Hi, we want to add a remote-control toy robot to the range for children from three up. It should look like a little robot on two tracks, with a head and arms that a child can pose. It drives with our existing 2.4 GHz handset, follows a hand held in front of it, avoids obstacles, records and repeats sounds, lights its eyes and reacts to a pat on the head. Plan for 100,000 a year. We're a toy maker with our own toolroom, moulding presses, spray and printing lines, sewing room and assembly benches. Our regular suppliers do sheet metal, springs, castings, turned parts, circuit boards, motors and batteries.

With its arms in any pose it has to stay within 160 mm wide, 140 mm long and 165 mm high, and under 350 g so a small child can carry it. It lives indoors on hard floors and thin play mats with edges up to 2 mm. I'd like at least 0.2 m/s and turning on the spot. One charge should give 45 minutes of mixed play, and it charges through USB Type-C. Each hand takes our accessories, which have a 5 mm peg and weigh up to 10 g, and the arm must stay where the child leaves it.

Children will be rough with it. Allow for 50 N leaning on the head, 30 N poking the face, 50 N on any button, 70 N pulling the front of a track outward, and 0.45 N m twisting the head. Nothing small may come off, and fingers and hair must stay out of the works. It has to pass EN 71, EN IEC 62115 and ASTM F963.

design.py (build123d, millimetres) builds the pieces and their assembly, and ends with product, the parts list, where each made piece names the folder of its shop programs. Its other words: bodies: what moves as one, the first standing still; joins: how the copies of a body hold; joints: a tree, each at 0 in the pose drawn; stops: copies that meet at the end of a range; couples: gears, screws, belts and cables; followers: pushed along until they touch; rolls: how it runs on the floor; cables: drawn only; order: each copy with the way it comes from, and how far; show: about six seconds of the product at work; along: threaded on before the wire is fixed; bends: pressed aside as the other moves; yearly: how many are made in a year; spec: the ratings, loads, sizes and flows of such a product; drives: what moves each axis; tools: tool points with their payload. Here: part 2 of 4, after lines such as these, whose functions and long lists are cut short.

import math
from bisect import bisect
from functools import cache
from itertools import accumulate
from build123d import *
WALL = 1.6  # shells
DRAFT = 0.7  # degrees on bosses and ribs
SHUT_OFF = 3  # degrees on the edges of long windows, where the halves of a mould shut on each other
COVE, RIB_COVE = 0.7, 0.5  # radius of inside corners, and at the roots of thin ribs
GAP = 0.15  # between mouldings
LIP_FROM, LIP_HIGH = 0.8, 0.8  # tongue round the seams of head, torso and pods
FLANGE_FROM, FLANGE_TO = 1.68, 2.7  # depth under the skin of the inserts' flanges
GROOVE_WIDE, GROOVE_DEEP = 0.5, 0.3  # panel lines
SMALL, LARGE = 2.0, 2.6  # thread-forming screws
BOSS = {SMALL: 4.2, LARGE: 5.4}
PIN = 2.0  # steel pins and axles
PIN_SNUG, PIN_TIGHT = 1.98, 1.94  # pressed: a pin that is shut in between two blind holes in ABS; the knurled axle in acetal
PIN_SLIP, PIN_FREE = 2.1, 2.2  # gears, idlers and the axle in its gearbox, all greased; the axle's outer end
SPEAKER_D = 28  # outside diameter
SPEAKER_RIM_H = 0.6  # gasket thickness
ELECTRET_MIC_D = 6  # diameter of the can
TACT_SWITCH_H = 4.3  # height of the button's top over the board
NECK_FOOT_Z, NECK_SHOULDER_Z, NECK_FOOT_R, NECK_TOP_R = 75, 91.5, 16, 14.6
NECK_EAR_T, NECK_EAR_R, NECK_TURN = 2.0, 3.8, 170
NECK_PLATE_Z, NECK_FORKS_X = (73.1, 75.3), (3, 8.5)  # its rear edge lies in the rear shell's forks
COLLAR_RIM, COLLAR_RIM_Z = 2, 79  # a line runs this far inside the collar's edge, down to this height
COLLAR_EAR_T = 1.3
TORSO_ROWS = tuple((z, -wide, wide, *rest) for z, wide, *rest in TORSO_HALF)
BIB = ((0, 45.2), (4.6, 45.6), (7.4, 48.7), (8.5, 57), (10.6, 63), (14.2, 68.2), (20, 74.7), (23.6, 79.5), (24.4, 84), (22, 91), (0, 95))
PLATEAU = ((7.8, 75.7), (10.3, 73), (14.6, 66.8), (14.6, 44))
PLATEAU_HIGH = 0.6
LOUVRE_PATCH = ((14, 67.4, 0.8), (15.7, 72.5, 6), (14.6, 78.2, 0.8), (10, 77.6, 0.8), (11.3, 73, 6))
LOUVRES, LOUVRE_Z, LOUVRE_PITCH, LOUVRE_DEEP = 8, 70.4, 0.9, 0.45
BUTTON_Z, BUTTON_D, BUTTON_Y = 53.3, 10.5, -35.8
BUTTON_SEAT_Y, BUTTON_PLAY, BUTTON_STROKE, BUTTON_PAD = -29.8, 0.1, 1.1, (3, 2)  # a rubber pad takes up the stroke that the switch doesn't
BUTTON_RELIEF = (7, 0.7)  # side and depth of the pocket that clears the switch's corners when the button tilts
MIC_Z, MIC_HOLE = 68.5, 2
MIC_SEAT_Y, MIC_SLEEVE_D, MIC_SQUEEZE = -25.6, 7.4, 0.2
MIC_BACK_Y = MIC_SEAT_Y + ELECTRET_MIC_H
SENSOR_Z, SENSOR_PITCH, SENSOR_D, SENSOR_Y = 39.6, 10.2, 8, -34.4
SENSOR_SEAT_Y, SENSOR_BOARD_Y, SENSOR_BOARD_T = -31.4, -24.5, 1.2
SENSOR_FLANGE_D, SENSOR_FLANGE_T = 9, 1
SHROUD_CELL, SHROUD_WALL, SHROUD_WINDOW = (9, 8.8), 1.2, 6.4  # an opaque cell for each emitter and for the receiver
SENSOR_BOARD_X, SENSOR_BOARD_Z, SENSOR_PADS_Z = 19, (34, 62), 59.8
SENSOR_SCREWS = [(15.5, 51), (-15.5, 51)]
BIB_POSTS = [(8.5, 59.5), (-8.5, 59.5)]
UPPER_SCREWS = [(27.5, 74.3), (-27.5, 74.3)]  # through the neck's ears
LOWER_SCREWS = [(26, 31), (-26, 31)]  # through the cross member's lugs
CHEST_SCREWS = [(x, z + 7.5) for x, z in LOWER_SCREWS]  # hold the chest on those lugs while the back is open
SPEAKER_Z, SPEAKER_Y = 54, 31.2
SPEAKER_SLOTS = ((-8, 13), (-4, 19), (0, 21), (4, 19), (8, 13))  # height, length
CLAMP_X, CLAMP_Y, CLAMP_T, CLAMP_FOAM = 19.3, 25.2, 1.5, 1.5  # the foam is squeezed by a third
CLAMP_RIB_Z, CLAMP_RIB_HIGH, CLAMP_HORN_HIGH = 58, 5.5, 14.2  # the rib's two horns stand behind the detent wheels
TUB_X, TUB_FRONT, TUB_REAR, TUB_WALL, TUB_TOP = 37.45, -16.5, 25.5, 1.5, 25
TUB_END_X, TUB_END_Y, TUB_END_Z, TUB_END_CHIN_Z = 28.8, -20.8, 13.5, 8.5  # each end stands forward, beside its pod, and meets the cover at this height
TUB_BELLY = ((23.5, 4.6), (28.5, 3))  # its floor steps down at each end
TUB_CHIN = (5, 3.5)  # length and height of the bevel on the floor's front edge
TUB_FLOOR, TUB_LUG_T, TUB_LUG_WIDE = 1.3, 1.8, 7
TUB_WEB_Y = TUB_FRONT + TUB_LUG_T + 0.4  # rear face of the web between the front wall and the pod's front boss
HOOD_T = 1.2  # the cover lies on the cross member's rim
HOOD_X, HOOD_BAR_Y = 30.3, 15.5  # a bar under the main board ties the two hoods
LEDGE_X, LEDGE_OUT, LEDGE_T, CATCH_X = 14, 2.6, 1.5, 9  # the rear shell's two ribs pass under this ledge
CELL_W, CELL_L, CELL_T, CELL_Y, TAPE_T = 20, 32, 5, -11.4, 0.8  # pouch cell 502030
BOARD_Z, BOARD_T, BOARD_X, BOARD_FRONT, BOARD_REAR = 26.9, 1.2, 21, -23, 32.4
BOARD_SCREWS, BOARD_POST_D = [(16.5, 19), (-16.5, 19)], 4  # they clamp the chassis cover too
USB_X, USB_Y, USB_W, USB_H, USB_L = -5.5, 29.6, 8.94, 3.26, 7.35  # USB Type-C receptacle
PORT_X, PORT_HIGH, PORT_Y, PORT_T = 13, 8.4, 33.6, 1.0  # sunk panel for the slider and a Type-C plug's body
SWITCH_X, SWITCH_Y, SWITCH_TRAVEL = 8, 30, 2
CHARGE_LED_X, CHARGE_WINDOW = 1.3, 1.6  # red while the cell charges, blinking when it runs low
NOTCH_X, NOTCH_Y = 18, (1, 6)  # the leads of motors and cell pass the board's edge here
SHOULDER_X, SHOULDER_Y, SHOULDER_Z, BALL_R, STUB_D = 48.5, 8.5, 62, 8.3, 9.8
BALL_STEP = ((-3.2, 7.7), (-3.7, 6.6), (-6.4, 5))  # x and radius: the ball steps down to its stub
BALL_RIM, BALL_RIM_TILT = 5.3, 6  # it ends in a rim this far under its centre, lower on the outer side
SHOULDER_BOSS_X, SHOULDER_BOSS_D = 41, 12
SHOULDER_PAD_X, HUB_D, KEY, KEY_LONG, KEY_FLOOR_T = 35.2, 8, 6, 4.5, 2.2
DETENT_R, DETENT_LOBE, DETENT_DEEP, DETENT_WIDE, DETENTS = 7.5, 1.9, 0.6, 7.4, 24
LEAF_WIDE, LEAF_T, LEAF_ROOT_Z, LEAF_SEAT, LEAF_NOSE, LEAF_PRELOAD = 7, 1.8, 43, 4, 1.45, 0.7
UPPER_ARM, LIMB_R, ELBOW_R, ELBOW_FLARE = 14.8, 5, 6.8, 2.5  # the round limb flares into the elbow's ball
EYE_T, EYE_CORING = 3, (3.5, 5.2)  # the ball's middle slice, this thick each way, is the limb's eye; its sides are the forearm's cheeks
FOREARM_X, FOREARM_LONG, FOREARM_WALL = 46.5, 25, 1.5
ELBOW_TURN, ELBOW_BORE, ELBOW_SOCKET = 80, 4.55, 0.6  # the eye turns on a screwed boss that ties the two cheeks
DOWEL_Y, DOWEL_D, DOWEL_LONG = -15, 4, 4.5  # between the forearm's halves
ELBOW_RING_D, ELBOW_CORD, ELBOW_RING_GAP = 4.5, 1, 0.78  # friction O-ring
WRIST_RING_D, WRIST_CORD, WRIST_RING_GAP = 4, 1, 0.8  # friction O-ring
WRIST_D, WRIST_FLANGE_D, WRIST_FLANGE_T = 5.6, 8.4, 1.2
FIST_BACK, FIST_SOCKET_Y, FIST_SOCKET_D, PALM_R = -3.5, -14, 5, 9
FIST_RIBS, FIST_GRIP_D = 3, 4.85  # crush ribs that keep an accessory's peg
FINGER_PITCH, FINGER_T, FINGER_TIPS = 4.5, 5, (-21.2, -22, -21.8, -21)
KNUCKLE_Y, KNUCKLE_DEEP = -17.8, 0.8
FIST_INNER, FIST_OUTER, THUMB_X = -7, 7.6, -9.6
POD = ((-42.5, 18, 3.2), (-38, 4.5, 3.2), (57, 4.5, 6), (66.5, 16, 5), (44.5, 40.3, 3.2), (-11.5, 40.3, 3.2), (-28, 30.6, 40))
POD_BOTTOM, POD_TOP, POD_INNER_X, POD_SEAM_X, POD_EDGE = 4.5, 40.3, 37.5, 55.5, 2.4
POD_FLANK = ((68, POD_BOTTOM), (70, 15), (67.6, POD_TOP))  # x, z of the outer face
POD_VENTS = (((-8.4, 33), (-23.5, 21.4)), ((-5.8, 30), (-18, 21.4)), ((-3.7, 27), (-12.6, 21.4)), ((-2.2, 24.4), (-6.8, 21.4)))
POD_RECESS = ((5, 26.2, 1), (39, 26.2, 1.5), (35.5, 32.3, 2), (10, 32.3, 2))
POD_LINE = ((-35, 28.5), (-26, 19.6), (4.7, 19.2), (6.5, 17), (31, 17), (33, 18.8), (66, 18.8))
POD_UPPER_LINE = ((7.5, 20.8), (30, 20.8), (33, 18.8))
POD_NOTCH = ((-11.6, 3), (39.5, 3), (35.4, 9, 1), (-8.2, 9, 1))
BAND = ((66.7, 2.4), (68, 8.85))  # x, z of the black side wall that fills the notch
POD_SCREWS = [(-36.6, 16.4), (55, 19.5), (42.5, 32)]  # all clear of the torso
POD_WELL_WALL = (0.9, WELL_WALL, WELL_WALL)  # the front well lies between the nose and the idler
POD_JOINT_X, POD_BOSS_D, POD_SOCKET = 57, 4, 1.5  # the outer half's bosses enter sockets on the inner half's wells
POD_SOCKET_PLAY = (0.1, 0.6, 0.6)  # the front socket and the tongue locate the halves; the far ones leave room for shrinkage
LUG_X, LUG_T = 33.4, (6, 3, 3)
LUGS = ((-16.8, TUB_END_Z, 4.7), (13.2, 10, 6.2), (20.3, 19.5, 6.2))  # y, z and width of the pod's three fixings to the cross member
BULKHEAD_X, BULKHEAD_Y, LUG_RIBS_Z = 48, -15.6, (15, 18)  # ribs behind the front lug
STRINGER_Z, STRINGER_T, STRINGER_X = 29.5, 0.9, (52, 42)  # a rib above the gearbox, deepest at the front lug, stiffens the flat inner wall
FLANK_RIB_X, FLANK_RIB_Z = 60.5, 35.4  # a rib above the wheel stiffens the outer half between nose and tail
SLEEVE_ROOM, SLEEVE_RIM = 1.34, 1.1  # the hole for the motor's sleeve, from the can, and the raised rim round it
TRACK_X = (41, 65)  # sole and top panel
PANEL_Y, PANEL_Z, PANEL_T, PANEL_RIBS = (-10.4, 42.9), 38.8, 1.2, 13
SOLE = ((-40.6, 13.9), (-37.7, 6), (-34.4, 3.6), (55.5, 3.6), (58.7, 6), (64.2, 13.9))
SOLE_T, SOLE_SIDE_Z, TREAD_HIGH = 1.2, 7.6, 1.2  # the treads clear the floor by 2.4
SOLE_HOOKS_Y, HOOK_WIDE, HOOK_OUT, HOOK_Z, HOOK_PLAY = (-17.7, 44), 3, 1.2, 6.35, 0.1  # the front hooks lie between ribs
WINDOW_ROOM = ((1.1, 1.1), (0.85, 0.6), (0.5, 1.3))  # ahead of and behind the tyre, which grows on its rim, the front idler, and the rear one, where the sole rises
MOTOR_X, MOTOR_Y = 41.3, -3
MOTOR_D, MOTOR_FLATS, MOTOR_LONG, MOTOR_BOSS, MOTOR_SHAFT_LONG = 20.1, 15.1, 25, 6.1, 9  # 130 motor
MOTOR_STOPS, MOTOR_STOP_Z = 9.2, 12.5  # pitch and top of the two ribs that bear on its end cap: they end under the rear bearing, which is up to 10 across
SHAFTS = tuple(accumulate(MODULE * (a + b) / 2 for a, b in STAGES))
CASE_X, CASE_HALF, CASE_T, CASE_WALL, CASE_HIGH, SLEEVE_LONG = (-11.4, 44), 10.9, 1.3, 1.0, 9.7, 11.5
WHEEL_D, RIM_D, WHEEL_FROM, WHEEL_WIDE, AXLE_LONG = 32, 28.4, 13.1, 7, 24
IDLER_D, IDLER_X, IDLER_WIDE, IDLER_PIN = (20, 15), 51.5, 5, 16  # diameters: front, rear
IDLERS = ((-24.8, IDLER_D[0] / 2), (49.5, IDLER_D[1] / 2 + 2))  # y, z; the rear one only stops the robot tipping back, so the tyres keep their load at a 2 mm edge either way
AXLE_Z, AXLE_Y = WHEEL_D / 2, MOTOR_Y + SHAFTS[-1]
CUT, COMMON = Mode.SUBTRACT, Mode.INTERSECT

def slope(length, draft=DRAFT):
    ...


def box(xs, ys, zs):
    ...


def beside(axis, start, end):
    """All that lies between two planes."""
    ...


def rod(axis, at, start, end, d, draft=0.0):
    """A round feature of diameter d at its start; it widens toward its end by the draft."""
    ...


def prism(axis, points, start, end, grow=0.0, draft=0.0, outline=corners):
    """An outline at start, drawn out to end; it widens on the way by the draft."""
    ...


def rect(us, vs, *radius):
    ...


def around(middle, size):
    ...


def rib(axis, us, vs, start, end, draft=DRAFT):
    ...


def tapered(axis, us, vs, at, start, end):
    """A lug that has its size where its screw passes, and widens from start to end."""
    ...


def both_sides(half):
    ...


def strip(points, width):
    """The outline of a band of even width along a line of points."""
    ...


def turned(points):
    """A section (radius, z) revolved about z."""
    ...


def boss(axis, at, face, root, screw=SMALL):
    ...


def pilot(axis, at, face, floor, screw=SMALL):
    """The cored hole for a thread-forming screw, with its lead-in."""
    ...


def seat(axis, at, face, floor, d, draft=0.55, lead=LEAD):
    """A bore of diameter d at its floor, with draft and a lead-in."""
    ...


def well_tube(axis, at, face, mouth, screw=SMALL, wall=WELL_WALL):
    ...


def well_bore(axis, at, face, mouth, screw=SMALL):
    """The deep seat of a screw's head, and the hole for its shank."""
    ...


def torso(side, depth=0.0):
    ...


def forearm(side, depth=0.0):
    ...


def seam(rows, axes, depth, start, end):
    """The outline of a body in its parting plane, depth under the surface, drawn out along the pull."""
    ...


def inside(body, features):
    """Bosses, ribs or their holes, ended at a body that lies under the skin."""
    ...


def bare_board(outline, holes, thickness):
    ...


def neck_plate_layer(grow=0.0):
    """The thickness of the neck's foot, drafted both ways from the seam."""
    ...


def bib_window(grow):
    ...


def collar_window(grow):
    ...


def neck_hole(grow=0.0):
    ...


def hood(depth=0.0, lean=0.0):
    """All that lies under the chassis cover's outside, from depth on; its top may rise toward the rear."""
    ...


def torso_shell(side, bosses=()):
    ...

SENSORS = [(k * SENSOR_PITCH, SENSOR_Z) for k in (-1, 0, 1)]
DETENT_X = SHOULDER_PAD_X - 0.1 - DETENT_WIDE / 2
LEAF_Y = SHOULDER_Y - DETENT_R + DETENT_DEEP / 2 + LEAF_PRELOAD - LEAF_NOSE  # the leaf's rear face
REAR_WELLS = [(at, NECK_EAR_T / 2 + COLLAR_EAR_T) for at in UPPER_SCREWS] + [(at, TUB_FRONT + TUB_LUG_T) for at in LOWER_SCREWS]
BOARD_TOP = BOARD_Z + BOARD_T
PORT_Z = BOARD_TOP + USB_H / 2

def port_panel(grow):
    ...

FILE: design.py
def make_torso_rear():
    shoulder, speaker = (SHOULDER_Y, SHOULDER_Z), (0, SPEAKER_Z)
    with BuildPart() as shell:
        add(torso_shell(1))
        add(collar_window(0), mode=CUT)
        add([well_tube("y", at, face, 40, LARGE) - (beside("y", 1, 45) - torso(1, WALL / 2)) for at, face in REAR_WELLS])
        features = [rod("y", speaker, SPEAKER_Y - 2, 40, SPEAKER_D + 2.8, DRAFT) - rod("y", speaker, 40.5, 20, SPEAKER_D - 3.6, DRAFT), port_panel(PORT_T)]
        for s in (1, -1):
            features += [boss("y", (s * CLAMP_X, SPEAKER_Z), CLAMP_Y, 40),
                         rib("y", around(s * LOWER_SCREWS[0][0], 1.2), (TUB_TOP + HOOD_T + 0.05, LOWER_SCREWS[0][1] - 3), TUB_REAR - 4, 40, 0.55),  # stands on the chassis cover
                         rib("y", around(s * CATCH_X, 1.1), (13, TUB_TOP - LEDGE_T - GAP), TUB_REAR + 0.3, 40),
                         rib("y", sorted((s * (DETENT_X - 2), s * 42)), around(LEAF_ROOT_Z, LEAF_SEAT), LEAF_Y + 0.02, 30),
                         rib("y", sorted((s * SHOULDER_PAD_X, s * 42)), around(SHOULDER_Z, HUB_D + 2.6), SHOULDER_Y - HUB_D / 2 - 1.4, 30, 0.5)]
        forks = [rib("y", around(s * x, 1.1), (NECK_PLATE_Z[0] - 4, NECK_PLATE_Z[1] + 3.6), NECK_FOOT_R + 0.4, 40) - neck_plate_layer(0.05) for s in (1, -1) for x in NECK_FORKS_X]
        add(inside(torso(1, WALL / 2), features + forks))
        add(seam(TORSO_ROWS, "zxy", LIP_FROM - 0.02, -1, LIP_HIGH + 0.08) - seam(TORSO_ROWS, "zxy", WALL + 0.15, -2, 2 * LIP_HIGH), mode=CUT)  # the ribs clear the tongue
        add([rod("x", shoulder, s * SHOULDER_BOSS_X, s * 30, SHOULDER_BOSS_D, 3) - torso(1, WALL / 2) for s in (1, -1)])
        add([rod("x", shoulder, s * 34, s * 42, HUB_D + 0.2, DRAFT) for s in (1, -1)], mode=CUT)
        add([well_bore("y", at, face, 40, LARGE) for at, face in REAR_WELLS], mode=CUT)
        add(rod("y", speaker, SPEAKER_Y, SPEAKER_Y - 3, SPEAKER_D + 0.2, 3), mode=CUT)
        add([pilot("y", (s * CLAMP_X, SPEAKER_Z), CLAMP_Y, CLAMP_Y + 5.3) for s in (1, -1)] + [pilot("y", (s * DETENT_X, LEAF_ROOT_Z), LEAF_Y + 0.02, 11) for s in (1, -1)], mode=CUT)
        add([prism("y", rect(around(0, long), around(SPEAKER_Z + z, 2), 0.9), SPEAKER_Y + 0.5, 38) for z, long in SPEAKER_SLOTS], mode=CUT)
        add(port_panel(0), mode=CUT)
        add(prism("y", rect(around(USB_X, USB_W + 0.7), around(PORT_Z, USB_H + 0.7), 1.5), 30, PORT_Y + 1), mode=CUT)
        add(prism("y", rect(around(SWITCH_X, SWITCH_TRAVEL + 3), around(BOARD_TOP + 2.2, 2.3), 0.5), 30, PORT_Y + 1), mode=CUT)
        add(rod("y", (CHARGE_LED_X, BOARD_TOP + 0.7), 30, PORT_Y + 1, CHARGE_WINDOW), mode=CUT)
    return shell.part


def louvre():
    """A sunk patch with level slats."""
    field = prism("y", LOUVRE_PATCH, -34, -9, -LOUVRE_PITCH / 2)
    slats = inside(field, [beside("z", *around(LOUVRE_Z + k * LOUVRE_PITCH, LOUVRE_PITCH / 2)) for k in range(LOUVRES)])
    return prism("y", LOUVRE_PATCH, -33, -10).cut(*slats) - torso(-1, LOUVRE_DEEP)


def make_chest_insert():
    button, mic, vent = (0, BUTTON_Z), (0, MIC_Z), louvre()
    bosses = [rod("y", button, BUTTON_SEAT_Y, -36, BUTTON_D + 2.8, DRAFT), rod("y", mic, MIC_BACK_Y, -36, MIC_SLEEVE_D + 2, DRAFT) - rod("y", mic, -37, -20, ELECTRET_MIC_D - 1.3, DRAFT),
              *(rod("y", at, SENSOR_BOARD_Y, -36, 2, DRAFT) for at in BIB_POSTS)]
    rim = (bib_window(GROOVE_WIDE / 2 - COLLAR_RIM) - bib_window(-GROOVE_WIDE / 2 - COLLAR_RIM)) & beside("z", COLLAR_RIM_Z, 88)
    with BuildPart() as bib:
        add(torso(-1, 0.02))
        add(torso(-1, -PLATEAU_HIGH) & prism("y", both_sides([(*PLATEAU[0], 3), *PLATEAU[1:]]), -38, -10))
        add([vent, vent.mirror(Plane.YZ), rim - torso(-1, GROOVE_DEEP)], mode=CUT)
        add(bib_window(1.3) - beside("z", 0, BIB[0][1] + 1.5) + bib_window(-GAP), mode=COMMON)
        add(bib_window(2) - bib_window(-GAP) - torso(-1, FLANGE_FROM), mode=CUT)  # leaves the flange
        add(torso(-1, FLANGE_TO) - bosses, mode=CUT)
        add([beside("y", 0, 5), neck_hole()], mode=CUT)
        add([rod("y", button, -37, -28, BUTTON_D + 0.3, DRAFT), rod("y", mic, -34, -22, MIC_HOLE), rod("y", mic, MIC_SEAT_Y, -20, MIC_SLEEVE_D - MIC_SQUEEZE)], mode=CUT)
        add(box(around(0, 1.5), (BUTTON_SEAT_Y - 2.3, BUTTON_SEAT_Y + 1), (BUTTON_Z - 7.5, BUTTON_Z)), mode=CUT)  # keyway for the button
    return bib.part


def make_rear_collar():
    with BuildPart() as collar:
        add(torso(1, 0.02) & collar_window(-GAP))
        add(collar_window(GROOVE_WIDE / 2 - COLLAR_RIM) - collar_window(-GROOVE_WIDE / 2 - COLLAR_RIM) - torso(1, GROOVE_DEEP), mode=CUT)
        add(torso(1, FLANGE_FROM) & collar_window(1.8))
        add(torso(1, FLANGE_TO), mode=CUT)
        add([beside("y", -5, 0), neck_hole()], mode=CUT)
        for x, z in UPPER_SCREWS:  # ears, clamped by the torso's screws
            s = math.copysign(1, x)
            ear = prism("y", [(x - s * 8, z + 10), (x - s * 3.5, z - 3.4, 3), (x + s * 3.3, z - 3.4, 3), (x + s * 3.3, z + 10)], 0, 4)
            add(ear & tapered("z", around(x, 20), (NECK_EAR_T / 2, NECK_EAR_T / 2 + COLLAR_EAR_T), z, z - 4, z + 11) & torso(1, FLANGE_FROM + 0.4))
            add(rod("y", (x, z), 0, 3, LARGE + 0.3), mode=CUT)
    return collar.part


BUTTON_STEM_Y = SENSOR_BOARD_Y - TACT_SWITCH_H - BUTTON_PLAY - BUTTON_PAD[1]


def make_chest_button():
    r, high, stem = BUTTON_D / 2, BUTTON_SEAT_Y - BUTTON_Y, BUTTON_SEAT_Y - BUTTON_STEM_Y
    with BuildPart() as button:
        with BuildSketch(Plane.XZ):
            Polygon((0, high), (r - 0.6, high), (r - 0.05, high - 0.5), (r + 0.03, 0), (r + 1.2, 0), (r + 1.2, -1), (r - 1.2, -1), (r - 1.3, high - 1.5), (1.6, high - 1.5), (1.5, stem), (0, stem), align=None)
        revolve(axis=Axis.Z)
        add(prism("z", rect(around(0, BUTTON_RELIEF[0]), around(0, BUTTON_RELIEF[0]), 0.6), -2, BUTTON_RELIEF[1] - 1), mode=CUT)
        add(box(around(0, 1.1), (-r - 1, -r + 0.5), (-0.5, 2.1)))  # key
        add([rib("z", around(0, 3), around(s * (r - 0.5), 1.1), BUTTON_SEAT_Y - SENSOR_BOARD_Y + BUTTON_STROKE, -0.5) for s in (1, -1)])  # legs that stop on the board
        with BuildSketch(Plane.XY.offset(high)):  # moulded power sign
            Circle(3.5)
            Circle(2.5, mode=CUT)
            with Locations((0, 3)):
                Rectangle(2.8, 4, mode=CUT)
            with Locations((0, 1.3)):
                SlotOverall(5, 1.1, rotation=90)
        extrude(amount=-0.3, mode=CUT)
    return button.part


def make_sensor_lens():
    r, high, flange, back = SENSOR_D / 2, SENSOR_SEAT_Y - SENSOR_Y, SENSOR_FLANGE_D / 2, -SENSOR_FLANGE_T
    with BuildPart() as lens:
        with BuildSketch(Plane.XZ):
            with BuildLine():
                Polyline((2.5, high - 1), (2.9, high - 1), (3.1, high), (r - 0.3, high), (r - 0.05, high - 0.3), (r, 0), (flange, 0), (flange, back),
                         (r - 1.1, back), (r - 1.2, high - 2.2), (0, high - 1.4), (0, high + 0.1))
                TangentArc((0, high + 0.1), (2.5, high - 1), tangent=(1, 0))
            make_face()
        revolve(axis=Axis.Z)
    return lens.part


SHROUD_HIGH = SENSOR_BOARD_Y - SENSOR_SEAT_Y - SENSOR_FLANGE_T


def make_sensor_shroud():
    """Stands on the sensor board, holds the three lenses home and keeps the emitters' light from the receiver."""
    (wide, tall), cells = SHROUD_CELL, [(x, 0) for x, _ in SENSORS]
    across = around(0, tall + 2 * SHROUD_WALL)
    with BuildPart() as shroud:
        add(prism("z", rect(around(0, 2 * SENSOR_PITCH + wide + 2 * SHROUD_WALL), across, 2), SHROUD_HIGH, 0, draft=0.55))
        add(prism("z", rect(around(0, 2 * SENSOR_PITCH - 3), across), SHROUD_HIGH, SHROUD_HIGH + SENSOR_FLANGE_T - 0.05))  # fills the gaps between the lenses' flanges
        add([rod("z", at, SHROUD_HIGH, SHROUD_HIGH + 2, SENSOR_FLANGE_D + 0.15) for at in cells], mode=CUT)
        add([box(around(x, 2.6), (0, tall), (SHROUD_HIGH, SHROUD_HIGH + 2)) for x, _ in cells], mode=CUT)  # clears the gate's stub on each lens
        add([prism("z", rect(around(x, wide), around(0, tall), 1), SHROUD_HIGH - SHROUD_WALL, -1, draft=0.55) for x, _ in cells], mode=CUT)
        with Locations(*cells):
            Hole(SHROUD_WINDOW / 2)
    return shroud.part


SENSOR_BOARD = rect(around(0, 2 * SENSOR_BOARD_X), [z - BUTTON_Z for z in SENSOR_BOARD_Z])
SENSOR_BOARD_HOLES = [(x, z - BUTTON_Z) for x, z in SENSOR_SCREWS]
NOTCH = [(BOARD_X, NOTCH_Y[0]), (NOTCH_X + 1, NOTCH_Y[0]), (NOTCH_X, NOTCH_Y[0] + 1), (NOTCH_X, NOTCH_Y[1] - 1), (NOTCH_X + 1, NOTCH_Y[1]), (BOARD_X, NOTCH_Y[1])]
MAIN_BOARD = both_sides([(BOARD_X, BOARD_FRONT), *NOTCH, (BOARD_X, BOARD_REAR - 6), (BOARD_X - 7, BOARD_REAR)])


def make_sensor_board():
    return bare_board(SENSOR_BOARD, SENSOR_BOARD_HOLES, SENSOR_BOARD_T)


def make_main_board():
    with BuildPart() as board:
        add(bare_board(MAIN_BOARD, BOARD_SCREWS, BOARD_T))
        with Locations(*((x, SWITCH_Y) for x in around(SWITCH_X, 8.2))):  # the power switch's legs
            Hole(0.75)
    return board.part


def make_speaker_clamp():
    reach, back = DETENT_X - DETENT_WIDE / 2 - 0.2, CLAMP_RIB_Z - SPEAKER_Z
    with BuildPart() as clamp:
        with BuildSketch():
            SlotCenterToCenter(2 * CLAMP_X, 6)
            Circle(6.5)
            with Locations((0, back - 0.6)):
                Rectangle(2 * reach + 0.4, 2.6)
        extrude(amount=CLAMP_T)
        with GridLocations(2 * CLAMP_X, 0, 2, 1):
            Hole(SMALL / 2 + 0.15)
        waist = prism("y", both_sides([(reach - 12, CLAMP_RIB_HIGH), (reach - 2, CLAMP_HORN_HIGH + 1)]), -10, 10)
        add(rib("z", around(0, 2 * reach), around(back, 1.05), CLAMP_HORN_HIGH, CLAMP_T / 2, 0.55) - waist)  # takes the push of the shoulder screws
        add([rib("z", around(s * (SPEAKER_D / 2 - 1.1), 1.2), around(0, 4), CLAMP_Y - SPEAKER_Y + SPEAKER_RIM_H + 0.5 + GAP, 0.1) for s in (1, -1)])  # feet that catch the speaker's rim in a fall
    return clamp.part


TUB_FLOOR_Z = TUB_BELLY[0][1] + TUB_FLOOR


def tub_section(rise, reach):
    (x0, z0), (x1, z1) = TUB_BELLY
    return both_sides([(x0 + rise * 0.4, z0 + rise), (x1 + rise * 0.4, z1 + rise), (reach, z1 + rise), (reach, 40)])


def tub_chin(rise):
    """What the bevel takes off the front of the floor, moved inward by rise."""
    (x0, z0), (x1, z1), (long, high) = *TUB_BELLY, TUB_CHIN
    bevel = prism("x", [(TUB_FRONT - long, z0 + 2 * high), (TUB_FRONT + 2 * long, z0 - high), (TUB_FRONT - long, z0 - high)], -40, 40, rise)
    return bevel & prism("y", both_sides([(3 * x0 - 2 * x1, 3 * z0 - 2 * z1), (x1 - 0.1, z1)]), -30, 0, rise)


def tub_end(s, depth=0.0):
    """The end that stands forward beside a pod, or the room in it."""
    floor = TUB_BELLY[1][1]
    plan = prism("z", rect((s * (TUB_END_X + depth), s * (50 if depth else TUB_X)), (TUB_END_Y + depth, TUB_FRONT + 3 + depth)), TUB_TOP + depth, 0, slope(depth), -DRAFT)
    rise = (TUB_END_CHIN_Z - floor) / (TUB_FRONT - TUB_END_Y)
    return plan & prism("x", [(0, floor), (TUB_FRONT, floor), (TUB_FRONT - 10, floor + 10 * rise), (TUB_FRONT - 10, 40), (0, 40)], -60, 60, -depth)


def coved(room):
    """A room with its sharp edges rounded."""
    solid = room.solid()
    return solid.fillet(COVE, [edge for edge in solid.edges() if abs(edge.center().X) < 45 and edge.center().Z < TUB_TOP])


def tub_room():
    middle = prism("z", rect((-50, 50), (TUB_FRONT + TUB_WALL, TUB_REAR - TUB_WALL)), 0, 30, -0.15, DRAFT) & prism("y", tub_section(TUB_FLOOR, 50), -30, 30)
    return [coved(middle - tub_chin(TUB_FLOOR)), *(coved(tub_end(s, TUB_FLOOR)) for s in (1, -1))]


def make_cross_member():
    stop, pocket, low_floor, rear = MOTOR_X - MOTOR_LONG - GAP, CELL_W / 2 + 1.1, TUB_BELLY[1][1] + 0.5, TUB_REAR - TUB_WALL / 2
    (front_y, front_z, _), (low_y, low_z, _), (rear_y, rear_z, _) = LUGS
    lean = slope(TUB_TOP - TUB_END_Z)
    jamb = [(TUB_FRONT + 0.01, TUB_TOP), (TUB_FRONT - lean, TUB_END_Z - 0.5), (TUB_FRONT + 1, TUB_END_Z - 0.5), (TUB_FRONT + 1, TUB_TOP)]
    with BuildPart() as tub:
        add(prism("z", rect((-TUB_X, TUB_X), (TUB_FRONT, TUB_REAR)), TUB_TOP, 0, draft=-DRAFT))
        add(prism("y", tub_section(0, 40), -30, 30), mode=COMMON)
        add(tub_chin(0), mode=CUT)
        add([tub_end(s) & beside("z", 0, TUB_END_Z) for s in (1, -1)])
        add([prism("x", jamb, s * (TUB_END_X + lean + 0.02), s * (TUB_END_X + 2)) for s in (1, -1)])  # over each end the front wall leans the other way
        piers = [rib("z", around(x, TUB_LUG_WIDE + 0.1), (TUB_FRONT, TUB_FRONT + TUB_LUG_T + 0.5), TUB_TOP + 1, 0, 0.55) for x, _ in LOWER_SCREWS]  # carry the lugs down to the floor
        add([room - piers for room in tub_room()], mode=CUT)
        add(box((-LEDGE_X, LEDGE_X), (rear, TUB_REAR + LEDGE_OUT), (TUB_TOP - LEDGE_T, TUB_TOP)))
        for s in (1, -1):
            add(rib("z", around(s * pocket, 1), (CELL_Y + 2, CELL_Y + CELL_L - 4), TUB_FLOOR_Z + 4, TUB_FLOOR_Z - 0.5))  # cell pocket
            lead_in = prism("y", [(s * (stop - 1), MOTOR_STOP_Z + 0.5), (s * (stop + 1), MOTOR_STOP_Z + 0.5), (s * (stop + 1), MOTOR_STOP_Z - 3.5)], -20, 20)
            add([rib("z", sorted((s * (pocket + 0.2), s * stop)), around(y, 1), MOTOR_STOP_Z, TUB_FLOOR_Z - 0.5, 0.55) - lead_in
                 for y in around(MOTOR_Y, MOTOR_STOPS)])  # keep the motor in its sleeve
            add(rib("z", around(s * 14, 4), (TUB_FRONT + 0.2, TUB_FRONT + TUB_WALL - 0.2), BOARD_Z, TUB_TOP - 1, 0))  # rest for the main board
            add([boss("z", (s * LUG_X, y), z, low_floor) for y, z, _ in LUGS[1:]])
            web = rib("z", sorted((s * TUB_END_X, s * LUG_X)), (TUB_END_Y, TUB_WEB_Y), front_z - 0.3, 0)  # ties the front boss to the front wall
            add(inside(tub_end(s, TUB_FLOOR / 2), [boss("z", (s * LUG_X, front_y), front_z, 0), web]))
            add([rib("z", around(s * LUG_X, 1.4), (low_y, rear_y), low_z - 0.3, low_floor), rib("z", around(s * LUG_X, 2), (rear_y, rear), rear_z - 0.3, low_floor + 0.6)])  # tie the bosses to the wall
            add([pilot("z", (s * LUG_X, y), z, max(z - 7, low_floor + 0.7)) for y, z, _ in LUGS], mode=CUT)
        add(rib("z", around(0, 12), around(CELL_Y + CELL_L + 1, 1), TUB_FLOOR_Z + 2, TUB_FLOOR_Z - 0.5))
        floor = tub.faces().filter_by(Plane.XY).sort_by_distance((0, 0, TUB_FLOOR_Z))[0]
        fillet([edge for root in floor.inner_wires() for edge in root.edges()], RIB_COVE)  # the ribs' roots
        add([rod("z", at, TUB_TOP, TUB_FLOOR_Z - 0.5, BOARD_POST_D, 0.55) for at in BOARD_SCREWS])
        add([rib("z", around(x, 1), (y, rear), TUB_TOP - 2, TUB_FLOOR_Z - 0.5) for x, y in BOARD_SCREWS])  # webs that take the push of the USB plug
        add([pilot("z", at, TUB_TOP, TUB_TOP - 6) for at in BOARD_SCREWS], mode=CUT)
        for (x, z), (_, top) in zip(LOWER_SCREWS, CHEST_SCREWS):
            half, face = TUB_LUG_WIDE / 2, TUB_FRONT + TUB_LUG_T
            add(prism("y", [(x - half, TUB_TOP), (x + half, TUB_TOP), (x + half - 0.3, top + 3, 3), (x - half + 0.3, top + 3, 3)], TUB_FRONT, face + 1)
                & tapered("z", around(x, 12), (TUB_FRONT - 1, face), (z + top) / 2, top + 4, TUB_TOP - 1))
            add([rod("y", (x, z), TUB_FRONT - 1, face + 1, LARGE + 0.3), rod("y", (x, top), TUB_FRONT - 1, face + 1, SMALL + 0.3)], mode=CUT)
    return tub.part


def make_chassis_cover():
    """Closes the cross member's ends between torso and pods."""
    side, back, outer = TUB_END_X + slope(TUB_TOP - TUB_END_Z), TUB_FRONT - 0.2, TUB_X - 0.1
    plan = both_sides([(HOOD_X, HOOD_BAR_Y, 2), (HOOD_X, back), (side, back), (side, -25), (outer, -25), (outer, TUB_REAR + GAP)])
    rooms = [prism("z", rect((s * (side + HOOD_T), s * 50), (-30, back + 1)), TUB_END_Z - 1, 30, draft=-DRAFT) for s in (1, -1)]
    with BuildPart() as cover:
        add(prism("z", plan, TUB_END_Z, BOARD_Z, draft=-DRAFT) & hood())
        add(inside(hood(HOOD_T), [*rooms, beside("y", back + 0.2, 40)]), mode=CUT)
        for at in BOARD_SCREWS:
            add(rod("z", at, TUB_TOP - 1.5, TUB_TOP + 0.1, BOARD_POST_D + 2.4, DRAFT) - seat("z", at, TUB_TOP - 1.5, TUB_TOP, BOARD_POST_D + 0.4))  # cups that find the posts
            add(rod("z", at, TUB_TOP + 0.5, BOARD_Z, 5))  # pads under the board
            add(rod("z", at, TUB_TOP - 1, BOARD_Z + 1, SMALL + 0.6), mode=CUT)
    return cover.part


# ---- Arms: both sides share all pieces but the fist ----
STUB_X = SHOULDER_BOSS_X + 0.15 - SHOULDER_X
CUP_FLOOR, KEY_FLOOR = STUB_X + 5, STUB_X + KEY_LONG + KEY_FLOOR_T  # the ball's coring; the seat of the shoulder screw's head
LINK_X = SHOULDER_X - FOREARM_X  # the upper arm's seam in the forearm's frame
SOCKET_R, SOCKET_Z = BALL_R - 1.5, 1.3 - BALL_RIM  # the cap's D-shaped seat

CHEEK_R = math.sqrt(ELBOW_R ** 2 - EYE_T ** 2)


def make_detent_wheel():
    hub, circle = STUB_X + SHOULDER_X - SHOULDER_PAD_X + 0.1, DETENT_R - DETENT_LOBE / 2
    with BuildPart() as wheel:
        add(rod("z", (0, 0), 0, -DETENT_WIDE, 2 * circle))
        with PolarLocations(circle, DETENTS, 180 / DETENTS):  # the leaf's nose rests between two lobes
            add(rod("z", (0, 0), 0, -DETENT_WIDE, DETENT_LOBE, -0.6))
        add(rod("z", (0, 0), 0, hub - 0.05, HUB_D, -0.55))
        add(prism("z", rect(around(0, KEY), around(0, KEY), 1), hub - 0.1, hub + KEY_LONG, draft=-0.55))
        chamfer(wheel.edges().group_by(Axis.Z)[-1], 0.3)
        add([rod("z", (0, 0), -1.5, -DETENT_WIDE - 1, 2 * DETENT_R - 4.6, 1), rod("z", (0, 0), 1.5, -2, HUB_D - 3, 1), pilot("z", (0, 0), hub + KEY_LONG, 1, LARGE)], mode=CUT)
    return wheel.part


def make_detent_leaf():
    reach, heel = SHOULDER_Z - LEAF_ROOT_Z, -LEAF_SEAT / 2 - GAP
    with BuildPart() as leaf:
        add(box(around(0, LEAF_WIDE), (heel - 1.1, reach + 2), (0, LEAF_T)))
        Hole(SMALL / 2 + 0.1)
        add(box(around(0, LEAF_WIDE), (heel - 1.1, heel), (-1.2, 0)))  # heel under its seat, against turning
        add(prism("x", [(reach - 1.25, 0), (reach, -LEAF_NOSE - 0.3, 0.45), (reach + 1.25, 0)], -LEAF_WIDE / 2, LEAF_WIDE / 2))  # nose
    return leaf.part


def half_ball(side):
    return Solid.make_sphere(BALL_R, Plane((0, 0, 0), x_dir=(0, 0, 1), z_dir=(side, 0, 0)), angle1=0)


def under_rim(rise=0.0):
    """All that lies under the rim of the shoulder's ball."""
    return beside("z", rise, -40).moved(Pos(0, 0, -BALL_RIM) * Rot(0, BALL_RIM_TILT, 0))


def limb():
    """The round upper arm, down to the elbow's ball."""
    reach = ELBOW_R + ELBOW_FLARE
    waist = math.sqrt(reach ** 2 - (LIMB_R + ELBOW_FLARE) ** 2)
    meets = ((LIMB_R + ELBOW_FLARE) * ELBOW_R / reach, waist * ELBOW_R / reach)
    with BuildPart() as part:
        with BuildSketch(Plane.YZ.shift_origin((0, 0, -UPPER_ARM))):
            with BuildLine():
                Polyline((0, -ELBOW_R), (0, UPPER_ARM), (LIMB_R, UPPER_ARM), (LIMB_R, waist))
                TangentArc((LIMB_R, waist), meets, tangent=(0, -1))
                ThreePointArc(meets, (ELBOW_R, 0), (0, -ELBOW_R))
            make_face()
        revolve(axis=Axis.Z)
    return part.part & under_rim()


def along_x(section):
    """A section (radius, x) revolved about x."""
    return turned(section).moved(Rot(0, 90, 0))


def make_upper_arm():
    eye, (hub, rim) = (0, -UPPER_ARM), EYE_CORING
    step = along_x([(0, 1), (BALL_R + 2, 1), *((r, x) for x, r in BALL_STEP), (0, BALL_STEP[-1][0])])
    cup = along_x([(0, 0.1), (SOCKET_R + 0.3, 0.1), (SOCKET_R, -0.2), (SOCKET_R, -1.8), (SOCKET_R - 0.6, CUP_FLOOR), (SOCKET_R - 1.9, CUP_FLOOR), (SOCKET_R - 2, KEY_FLOOR), (0, KEY_FLOOR)])
    with BuildPart() as arm:
        add((half_ball(-1) & step) - under_rim())
        add([limb(), rod("x", (0, 0), STUB_X, -4, STUB_D, 1)])
        add([rod("x", eye, s * EYE_T, s * 10, 2 * (CHEEK_R + GAP), 1) for s in (1, -1)], mode=CUT)  # room for the cheeks
        add([cup & beside("z", SOCKET_Z, 20), prism("x", rect(around(0, 6.6), (0.1 - BALL_RIM, SOCKET_Z + 0.1), 0.5), CUP_FLOOR, 0.1, draft=DRAFT)], mode=CUT)
        add([prism("x", rect(around(0, KEY), around(0, KEY), 1), STUB_X + KEY_LONG, STUB_X - 1, draft=0.55), rod("x", (0, 0), STUB_X, 0, LARGE + 0.3)], mode=CUT)
        add(seat("x", eye, EYE_T, -5, ELBOW_BORE, 0, 0.25), mode=CUT)
        add(rod("x", eye, EYE_T - WALL, -4, 2 * rim, DRAFT) - rod("x", eye, -4.5, EYE_T, 2 * hub, DRAFT), mode=CUT)  # coring
    return arm.part


def make_shoulder_cap():
    bore = SOCKET_R - 1.1
    with BuildPart() as cap:
        add(half_ball(1) - under_rim(0.04))
        add(along_x([(0, 0), (SOCKET_R - 0.04, 0), (SOCKET_R - 0.04, -1.4), (SOCKET_R - 0.3, -1.7), (0, -1.7)]) & beside("z", SOCKET_Z + 0.05, 20))  # spigot
        room = along_x([(0, -2), (bore + 0.1, -2), (bore - 0.1, BALL_R - 2, 5), (0, BALL_R - 2)])
        add(room & prism("x", rect((-10, 10), (SOCKET_Z - 0.1, 10)), -2, 10, draft=-DRAFT), mode=CUT)
    return cap.part


WRIST_Y = -FOREARM_LONG + FOREARM_WALL + 0.02  # the fist's flange bears here
WRIST_RIB_Y = WRIST_Y + WRIST_FLANGE_T + WRIST_RING_GAP
CHEEKS = {-1: LINK_X - EYE_T - 0.02, 1: LINK_X + EYE_T + 0.2}  # their faces
ELBOW_JOINT_X, ELBOW_RING_X = CHEEKS[-1] - ELBOW_SOCKET, LINK_X + EYE_T + ELBOW_RING_GAP  # the boss's end; the floor of the O-ring's groove


def elbow_room(side, grow=0.0):
    """Room for the upper arm's eye."""
    return rod("x", (0, 0), CHEEKS[side] + side * grow, -side, 2 * (ELBOW_R + grow) + 0.7, SHUT_OFF)


def elbow_sweep(side, grow=0.0):
    """What the limb sweeps round a cheek; its two ends are the elbow's stops."""
    way = Vector(1, 0).rotate(Axis.Z, ELBOW_TURN)
    apex = Vector(-LIMB_R / way.Y, 0)
    end = apex + way * 15
    sector = prism("x", [(apex.X, 0), (end.X, end.Y), (20, 0), (end.X, -end.Y)], -side, side * 15, grow, DRAFT)
    return sector - rod("x", (0, 0), -side * 2, side * 16, 2 * (CHEEK_R - grow) + 0.2, -DRAFT)


def forearm_half(side):
    with BuildPart() as half:
        add(forearm(side))
        add(elbow_sweep(side), mode=CUT)
        add(Solid.make_sphere(ELBOW_R, Plane((LINK_X, 0, 0), x_dir=(0, 1, 0), z_dir=(0, 0, 1))))  # the cheek
        add(forearm(side, FOREARM_WALL) - rib("x", (-LIMB_R - 0.5, 5), (-15, 15), -side, side * 15), mode=CUT)
        add(beside("x", 0, -side * 15), mode=CUT)
        add(inside(forearm(side, FOREARM_WALL / 2), [rib("x", (WRIST_RIB_Y + 0.03, WRIST_RIB_Y + 1.1), around(0, 24), 0, side * 14, 0.5)]))  # bulkhead behind the wrist's O-ring
        add(elbow_room(side), mode=CUT)
        add(rod("y", (0, 0), -FOREARM_LONG - 1, WRIST_Y + 0.3, WRIST_D + 0.25), mode=CUT)
        add(rod("y", (0, 0), WRIST_RIB_Y - 1, WRIST_RIB_Y + 2, WRIST_RING_D - 0.2), mode=CUT)  # clears the gate's stub on the fist's peg
    return half.part


def make_forearm_inner():
    with BuildPart() as half:
        add(forearm_half(-1))
        add(rod("x", (DOWEL_Y, 0), DOWEL_LONG, -14, DOWEL_D - 0.1, 0.55) - (beside("x", -1, -20) - forearm(-1, FOREARM_WALL / 2)))
        chamfer(half.edges().group_by(Axis.X)[-1], 0.3)
        add(rod("x", (DOWEL_Y, 0), DOWEL_LONG + 1, -14, DOWEL_D - 1.8, -0.55) - (beside("x", -1, -20) - forearm(-1, FOREARM_WALL)), mode=CUT)
        add([seat("x", (0, 0), CHEEKS[-1], ELBOW_JOINT_X, BOSS[SMALL] + 0.1, 0, 0.2), well_bore("x", (0, 0), ELBOW_JOINT_X, -14)], mode=CUT)
    return half.part


def make_forearm_outer():
    with BuildPart() as half:
        add(forearm_half(1))
        lines = [prism("x", strip([(-22, z), (-13, z)], GROOVE_WIDE), 3, 15) for z in (-1.5, -3.2)] + [prism("x", strip([(-16, 7), (-10, 6), (-6, 3.5), (-5, 0), (-6, -3.5), (-10, -6), (-16, -7)], GROOVE_WIDE), 3, 15)]
        add([line - forearm(1, GROOVE_DEEP) for line in lines], mode=CUT)
        add(rod("x", (DOWEL_Y, 0), 0, 14, DOWEL_D + 2, 0.55) & forearm(1, FOREARM_WALL / 2))
        add(seat("x", (DOWEL_Y, 0), 0, 12, DOWEL_D - 0.17, lead=0.3) - (beside("x", 1, 20) - forearm(1, FOREARM_WALL)), mode=CUT)
        add(rod("x", (0, 0), LINK_X, ELBOW_RING_X, ELBOW_RING_D + 2 * ELBOW_CORD + 0.4), mode=CUT)  # the O-ring's groove
        add(rod("x", (0, 0), ELBOW_JOINT_X, ELBOW_RING_X + 0.5, BOSS[SMALL], 0.55))
        add(pilot("x", (0, 0), ELBOW_JOINT_X, LINK_X + ELBOW_R - 1.3), mode=CUT)
    return half.part


FIST_CROWN, FIST_ROOF = 1.5 * FINGER_PITCH + FINGER_T / 2, PALM_R - 3
FIST_MOUTH = FIST_CROWN + 0.7


def fist_core(grow=0.0):
    """The hollow, open underneath."""
    return prism("z", rect((FIST_INNER + 2.3, FIST_OUTER - 3.3), (FINGER_TIPS[0] + 2.6, FIST_BACK - 2.3), 3.5), FIST_ROOF + grow, -30, grow, DRAFT)


def fist_socket():
    """For accessories with a 5 mm peg."""
    r, wall = FIST_GRIP_D / 2, FIST_SOCKET_D / 2 + 0.2
    crush = turned([(wall, FIST_MOUTH - 0.3), (r + 0.03, FIST_MOUTH - 1.2), (r, FIST_ROOF - 1), (wall, FIST_ROOF - 1)]) & box(around(0, 0.8), (0, 5), (0, 12))
    with BuildPart() as socket:
        add(seat("z", (0, 0), FIST_MOUTH, FIST_ROOF - 0.5, FIST_SOCKET_D + 0.05, lead=0.3))
        with PolarLocations(0, FIST_RIBS):
            add(crush, mode=CUT)
    return socket.part.moved(Pos(0, FIST_SOCKET_Y))


def finger(z, tip):
    with BuildPart() as part:
        add(prism("z", [(FIST_INNER, -9, 3), (FIST_INNER, tip + 0.3, 3.5), (0, tip, 40), (FIST_OUTER - 0.5, tip + 0.4, 4), (FIST_OUTER - 0.5, -9, 3)], *around(z, FINGER_T)))
        fillet(part.faces().filter_by(Plane.XY).edges(), 2.2)
    return part.part


@cache
def make_left_fist():
    flange, back = WRIST_Y + FOREARM_LONG, WRIST_Y + FOREARM_LONG + WRIST_FLANGE_T
    crown = FIST_CROWN
    with BuildPart() as fist:
        add(prism("y", [(FIST_INNER + 0.6, -PALM_R + 0.6, 5), (FIST_OUTER + 0.4, -PALM_R + 0.4, 7.2), (FIST_OUTER + 0.4, PALM_R - 0.4, 7.2), (FIST_INNER + 0.6, PALM_R - 0.6, 5)], FIST_BACK, FIST_BACK - 10))  # palm
        fillet(fist.faces().filter_by(Plane.XZ).edges(), 1.8)
        add(prism("z", [(0, FIST_BACK - 0.03), (12, FIST_BACK - 0.2), (12, -30), (-12, -30), (-12, FIST_BACK - 0.2)], -12, 12), mode=COMMON)
        for k, tip in enumerate(FINGER_TIPS):
            add(finger((1.5 - k) * FINGER_PITCH, tip))
        add(prism("y", [(0, crown - 0.05), (12, crown - 0.4), (12, 0.4 - crown), (0, 0.05 - crown), (-12, 0.4 - crown), (-12, crown - 0.4)], 0, -30), mode=COMMON)
        add([prism("z", [(x - s * KNUCKLE_DEEP, KNUCKLE_Y), (x + s, KNUCKLE_Y - 0.7), (x + s, KNUCKLE_Y + 0.7)], -12, 12) for x, s in ((FIST_INNER, -1), (FIST_OUTER - 0.5, 1))], mode=CUT)  # the fingers' joints
        with BuildPart(mode=Mode.PRIVATE) as thumb:
            add(prism("x", [(-5.5, 6.6, 1.5), (-17.2, 6.6, 2), (-17.2, -4, 1.5), (-13.3, -4, 1.5), (-13.3, 2.8, 0.6), (-5.5, 2.8, 1.5)], FIST_INNER + 2, THUMB_X, draft=-DRAFT))
            fillet(thumb.faces().sort_by(Axis.X)[0].edges(), 0.9)
        add(thumb.part)
        add(rod("z", (0, FIST_SOCKET_Y), crown - 1, FIST_MOUTH, FIST_SOCKET_D + 2.8))  # collar round the socket
        peg = [(0, FIST_BACK - 1), (WRIST_D / 2, FIST_BACK - 1), (WRIST_D / 2, flange), (WRIST_FLANGE_D / 2, flange + 0.06), (WRIST_FLANGE_D / 2, back - 0.04), (WRIST_RING_D / 2, back + 0.02),
               (WRIST_RING_D / 2, back + WRIST_RING_GAP - 0.3), (0, back + WRIST_RING_GAP - 0.2)]
        add(turned(peg).moved(Rot(-90, 0, 0)))
        add([fist_core(), fist_socket()], mode=CUT)
    return fist.part


def other_side(piece):
    with BuildPart() as mirrored:
        add(mirror(piece, Plane.YZ, mode=Mode.PRIVATE))
    return mirrored.part


def make_right_fist():
    return other_side(make_left_fist())


# ---- Pods ----
def flank(depth):
    """All that lies on the inner side of the pod's leaning outer face, depth under it."""
    (x0, z0), (x1, z1), (x2, z2) = POD_FLANK
    return prism("y", [(20, 2 * z0 - z1), (2 * x0 - x1 - depth, 2 * z0 - z1), (x1 - depth, z1, 30 - depth), (2 * x2 - x1 - depth, 2 * z2 - z1), (20, 2 * z2 - z1)], -60, 80)


@cache
def pod_body(side, depth=0.0):
    """The inner (-1) or outer (1) half of the left pod, or what lies depth under its surface."""
    start = POD_SEAM_X - side * depth / 10
    with BuildPart() as body:
        add(prism("x", POD, start, 72 if side > 0 else POD_INNER_X + depth, -depth, -DRAFT))
        if side > 0:
            add(flank(depth), mode=COMMON)
        face = [f for f in body.faces() if f.normal_at().X * side > 0.9]
        rim = [e for e in ShapeList(face).edges() if sum(any(e.is_same(k) for k in f.edges()) for f in face) == 1]
        fillet(rim, POD_EDGE - depth)
    return body.part


def track_openings(side, grow=0.0):
    """Where sole and top panel lie between the halves; the openings have their size at the seam."""
    windows = rect((-60, 80), (-10, SOLE[0][1] + 0.05)), rect((PANEL_Y[0] - 0.05, PANEL_Y[1] + 0.05), (PANEL_Z - 2, 60))
    rim = TRACK_X[side > 0] + side * (0.1 + grow)
    return [prism("x", window, rim, POD_SEAM_X - 2 * side, grow - slope(rim - POD_SEAM_X, SHUT_OFF), SHUT_OFF) for window in windows]


def pod_half(side):
    wall = 75 if side > 0 else 30
    with BuildPart() as half:
        add(pod_body(side))
        add(pod_body(side, WALL), mode=CUT)
        line = prism("x", strip(POD_LINE if side > 0 else POD_LINE[:2], GROOVE_WIDE), POD_SEAM_X - side, wall)
        add(line - pod_body(side, GROOVE_DEEP), mode=CUT)
        if side < 0:
            add(prism("x", POD, POD_SEAM_X, POD_SEAM_X + LIP_HIGH, -LIP_FROM - 0.05, -6) - prism("x", POD, POD_SEAM_X - 1, POD_SEAM_X + 2, 0.04 - WALL))  # tongue
        else:
            add(prism("x", POD, POD_SEAM_X - 1, POD_SEAM_X + LIP_HIGH + 0.1, 0.05 - LIP_FROM), mode=CUT)  # its rebate
        add(track_openings(side), mode=CUT)
        rim, hub, end = TRACK_X[side > 0], IDLER_X + side * (IDLER_WIDE / 2 + 0.25), IDLER_X + side * (IDLER_PIN / 2 + (0.2 if side > 0 else 0))
        ledges = [rib("x", around(y, 1.1), (PANEL_Z - 3, PANEL_Z - 0.08), rim - side * 2.5, wall) for y in (-4, 17, 37)]
        pins = [rod("x", at, hub, wall, 4, 0.55) for at in IDLERS]
        guides = [rib("x", around(y, 1), (POD_BOTTOM + 1, SOLE_SIDE_Z + 0.4), rim + side * 0.3, wall, 0.55) for y in around(SOLE_HOOKS_Y[0], HOOK_WIDE + 2 * HOOK_PLAY + 1)]  # keep the sole from sliding
        add([feature - (beside("x", rim + side * 0.2, wall + side) - pod_body(side, WALL / 2)) for feature in ledges + pins + guides])
        add([seat("x", at, hub, end, PIN_SLIP) if side > 0 else seat("x", at, hub, end, PIN_SNUG, 0) for at in IDLERS], mode=CUT)
        add(inside(pod_body(side, WALL), [rod("x", at, end - side * 0.1, wall, PIN - 0.4, -0.55) for at in IDLERS]), mode=CUT)  # cored on to the wall, behind the pin's shoulder
    return half.part


def motor_outline(grow):
    """The flatted can of the motor, in the gearbox's frame."""
    with BuildSketch() as outline:
        Circle(MOTOR_D / 2 + grow)
        Rectangle(2 * MOTOR_D, MOTOR_FLATS + 2 * grow, mode=COMMON)
    return outline.sketch.face()


def can(start, end, grow, draft=0.0):
    return Solid.make_loft([motor_outline(g).outer_wire().moved(Pos(0, 0, z)) for z, g in ((start, grow), (end, grow + slope(end - start, draft)))], ruled=True)


GEARBOX = Plane((MOTOR_X, MOTOR_Y, AXLE_Z), x_dir=(0, 1, 0), z_dir=(1, 0, 0)).location
COVER_X = MOTOR_X + CASE_HIGH + CASE_T


@cache
def make_left_pod_inner():
    with BuildPart() as half:
        add(pod_half(-1))
        mouth = POD_JOINT_X + POD_SOCKET
        add([well_tube("x", at, mouth, POD_INNER_X + 0.5, wall=wall) - seat("x", at, mouth, POD_JOINT_X, POD_BOSS_D + play, lead=0.45 - play / 2)
             for at, play, wall in zip(POD_SCREWS, POD_SOCKET_PLAY, POD_WELL_WALL)])
        (deep, shallow), (front, rear) = STRINGER_X, (POD[0][0], POD_SCREWS[2][0])
        taper = prism("z", [(30, front), (deep, front), (deep, MOTOR_Y), (shallow, rear), (30, rear)], 0, POD_TOP)
        add(inside(pod_body(-1, WALL / 2), [rib("x", around(BULKHEAD_Y, 1), (SOLE_SIDE_Z + 2.5, POD_TOP), BULKHEAD_X, POD_INNER_X, 0.55),
                                            *(rib("x", (front, BULKHEAD_Y), around(z, 1), BULKHEAD_X - 0.5, POD_INNER_X, 0.55) for z in LUG_RIBS_Z),
                                            rib("x", (front, rear + 1), around(STRINGER_Z, STRINGER_T), deep + 0.5, POD_INNER_X, 0.55) & taper,
                                            can(-0.4, -4, SLEEVE_ROOM + SLEEVE_RIM, DRAFT).moved(GEARBOX)]))
        add([rod("x", (AXLE_Y + 4, AXLE_Z + s * 6), MOTOR_X - 0.05, POD_INNER_X + 0.5, 2.5, DRAFT) for s in (1, -1)])  # pads behind the gearbox
        add(rod("x", (AXLE_Y, AXLE_Z), MOTOR_X - 0.1, POD_INNER_X + 0.5, 3.8, DRAFT))  # the axle's end bears here
        add(rod("x", (MOTOR_Y + SHAFTS[1], AXLE_Z), MOTOR_X - 0.3, POD_INNER_X + 0.5, 6.4, DRAFT))  # seat of the gearbox's spigot
        add(rod("x", (MOTOR_Y + SHAFTS[1], AXLE_Z), POD_INNER_X + WALL, MOTOR_X, 4.2), mode=CUT)
        for (y, z, wide), thick in zip(LUGS, LUG_T):
            front, rear = around(y, wide)
            add(prism("z", [(POD_INNER_X + 0.5, front - 0.08), (LUG_X - 3.1, front, 2), (LUG_X - 3.1, rear, 2), (POD_INNER_X + 0.5, rear + 0.08)], z - 1, z + thick + 1)
                & tapered("x", (-30, 30), (z, z + thick), LUG_X, LUG_X - 4, POD_INNER_X + 1))
            add(rod("z", (LUG_X, y), z - 1, z + thick + 1, SMALL + 0.3), mode=CUT)
        add(can(0.3, -6, SLEEVE_ROOM, DRAFT).moved(GEARBOX), mode=CUT)
        add([well_bore("x", at, POD_JOINT_X, POD_INNER_X - 1) for at in POD_SCREWS], mode=CUT)
    return half.part


@cache
def make_left_pod_outer():
    axle, hub = (AXLE_Y, AXLE_Z), MOTOR_X + WHEEL_FROM + WHEEL_WIDE + 0.25
    with BuildPart() as half:
        add(pod_half(1))
        add(prism("x", POD_NOTCH, TRACK_X[1] - 1, 72, draft=DRAFT), mode=CUT)
        add([prism("x", POD_RECESS, 60, 72) - flank(0.45), prism("x", strip(POD_UPPER_LINE, GROOVE_WIDE), 60, 72) - flank(GROOVE_DEEP - 0.05)], mode=CUT)
        add([prism("x", [(*p, 0.55) for p in strip(vent, 1.3)], 64, 72) for vent in POD_VENTS], mode=CUT)
        props = [(y, AXLE_Z - 3) for y in (MOTOR_Y, MOTOR_Y + 13.5)]  # press the gearbox home
        posts = [rod("x", at, POD_JOINT_X, 72, POD_BOSS_D, 0.55) for at in POD_SCREWS] + [rod("x", axle, hub, 72, 4.4, DRAFT)] + [rod("x", at, COVER_X + 0.05, 72, 4, 0.55) for at in props]
        add(inside(flank(WALL / 2), posts))
        add(rib("x", (POD[0][0], POD[3][0]), around(FLANK_RIB_Z, STRINGER_T), FLANK_RIB_X, 72, 0.55) & pod_body(1, WALL / 2))
        holes = [pilot("x", at, POD_JOINT_X, 72) for at in POD_SCREWS] + [seat("x", axle, hub, 72, PIN_FREE - 0.1)] + [rod("x", at, COVER_X, 72, 2.2, -0.55) for at in props]
        add(inside(flank(WALL), holes), mode=CUT)  # all cored down to the wall, so that the flank doesn't sink
    return half.part


def make_right_pod_inner():
    return other_side(make_left_pod_inner())


def make_right_pod_outer():
    return other_side(make_left_pod_outer())


def make_top_panel():
    (front, rear), wide, low = PANEL_Y, TRACK_X[1] - TRACK_X[0], -2.3
    short = slope(POD_SEAM_X - TRACK_X[0], SHUT_OFF)  # at its edges, like its opening
    middle = short - slope(wide / 2, SHUT_OFF)
    with BuildPart() as panel:
        with BuildSketch(Plane.YZ):  # the two ends tuck under the pod's walls
            Polygon((front, PANEL_T), (front, low + 1.1), (front - 1.6, low + 1.1), (front - 1.6, low), (front + 1.8, low), (front + 1.85, 0),
                    (rear - 1.85, 0), (rear - 1.8, low), (rear + 1.5, low), (rear + 1.5, low + 1.1), (rear, low + 1.1), (rear, PANEL_T), align=None)
            pitch = (rear - front - 4) / (PANEL_RIBS - 1)
            with Locations(*((front + 2 + k * pitch, PANEL_T) for k in range(PANEL_RIBS))):
                Trapezoid(2.4, 1, 65, align=(Align.CENTER, Align.MIN))
        extrude(amount=wide / 2, both=True)
        add([prism("z", [(0, y + s * middle), (wide / 2, y + s * short), (wide / 2, y - s), (-wide / 2, y - s), (-wide / 2, y + s * short)], low + 1.1, 5) for y, s in ((front, 1), (rear, -1))], mode=CUT)
    return panel.part


def sole_width():
    """Its ends rise to the pod's seam, like their openings."""
    (inner, outer), top = TRACK_X, SOLE[0][1]
    return prism("y", [(inner + 0.1, 0), (outer - 0.1, 0), (outer, SOLE_SIDE_Z), (outer - 0.1, top - slope(outer - POD_SEAM_X, SHUT_OFF)), (POD_SEAM_X, top - 0.01),
                       (inner + 0.1, top - slope(POD_SEAM_X - inner, SHUT_OFF)), (inner, SOLE_SIDE_Z)], -50, 70)


def sole_hollow(depth):
    """All that lies above the sole's underside, from depth on."""
    return prism("x", [(SOLE[0][0] - 1.1, 16.9), *SOLE[1:-1], (SOLE[-1][0] + 2.1, 16.9)], 10, 100, -depth)


def band_outline(start, end):
    """The track's side, as the pod's notch shows it."""
    (front, z), (rear, _) = POD_NOTCH[:2]
    knee = SOLE[2][1] + SOLE_T + 0.1
    return prism("x", POD_NOTCH, start, end, -GAP).fuse(box((start, end), (front, rear), (0, z + 0.5))) & box((start, end), (front + 0.6 * (knee - z) + GAP, rear - 0.7 * (knee - z) - GAP), (0, 20))


def behind_band(depth):
    """All that lies on the inner side of the track's leaning side wall, depth under it."""
    (x0, z0), (x1, z1) = BAND
    return prism("y", [(50, 2 * z0 - z1), (2 * x0 - x1 - depth, 2 * z0 - z1), (2 * x1 - x0 - depth, 2 * z1 - z0), (50, 2 * z1 - z0)], -60, 80)


def tread(at, turn):
    """A round-topped rib across the track; it points down, turned toward the nose by so many degrees."""
    section = ((-1.3, 0.9), (1.3, 0.9), (0.45, -TREAD_HIGH, 0.55), (-0.45, -TREAD_HIGH, 0.55))
    return prism("x", section, TRACK_X[0] - 1, 70).moved(Pos(0, *at) * Rot(-turn, 0, 0))


def wheel_windows():
    """Where the wheels pass through the sole, with room to slide its hooks home."""
    wheels = [(MOTOR_X + WHEEL_FROM + WHEEL_WIDE / 2, WHEEL_WIDE, AXLE_Y, AXLE_Z, WHEEL_D)] + [(IDLER_X, IDLER_WIDE, y, z, d) for (y, z), d in zip(IDLERS, IDLER_D)]
    windows = []
    for (x, wide, y, z, d), (ahead, behind) in zip(wheels, WINDOW_ROOM):
        front, rear = around(y, 2 * math.sqrt(d * d / 4 - (z - SOLE[2][1] - SOLE_T) ** 2))
        windows.append(prism("z", rect((x - wide / 2 - HOOK_OUT - 0.3, x + wide / 2 + 0.5), (front - ahead, rear + behind), 0.8), 0, HOOK_Z))
    return windows
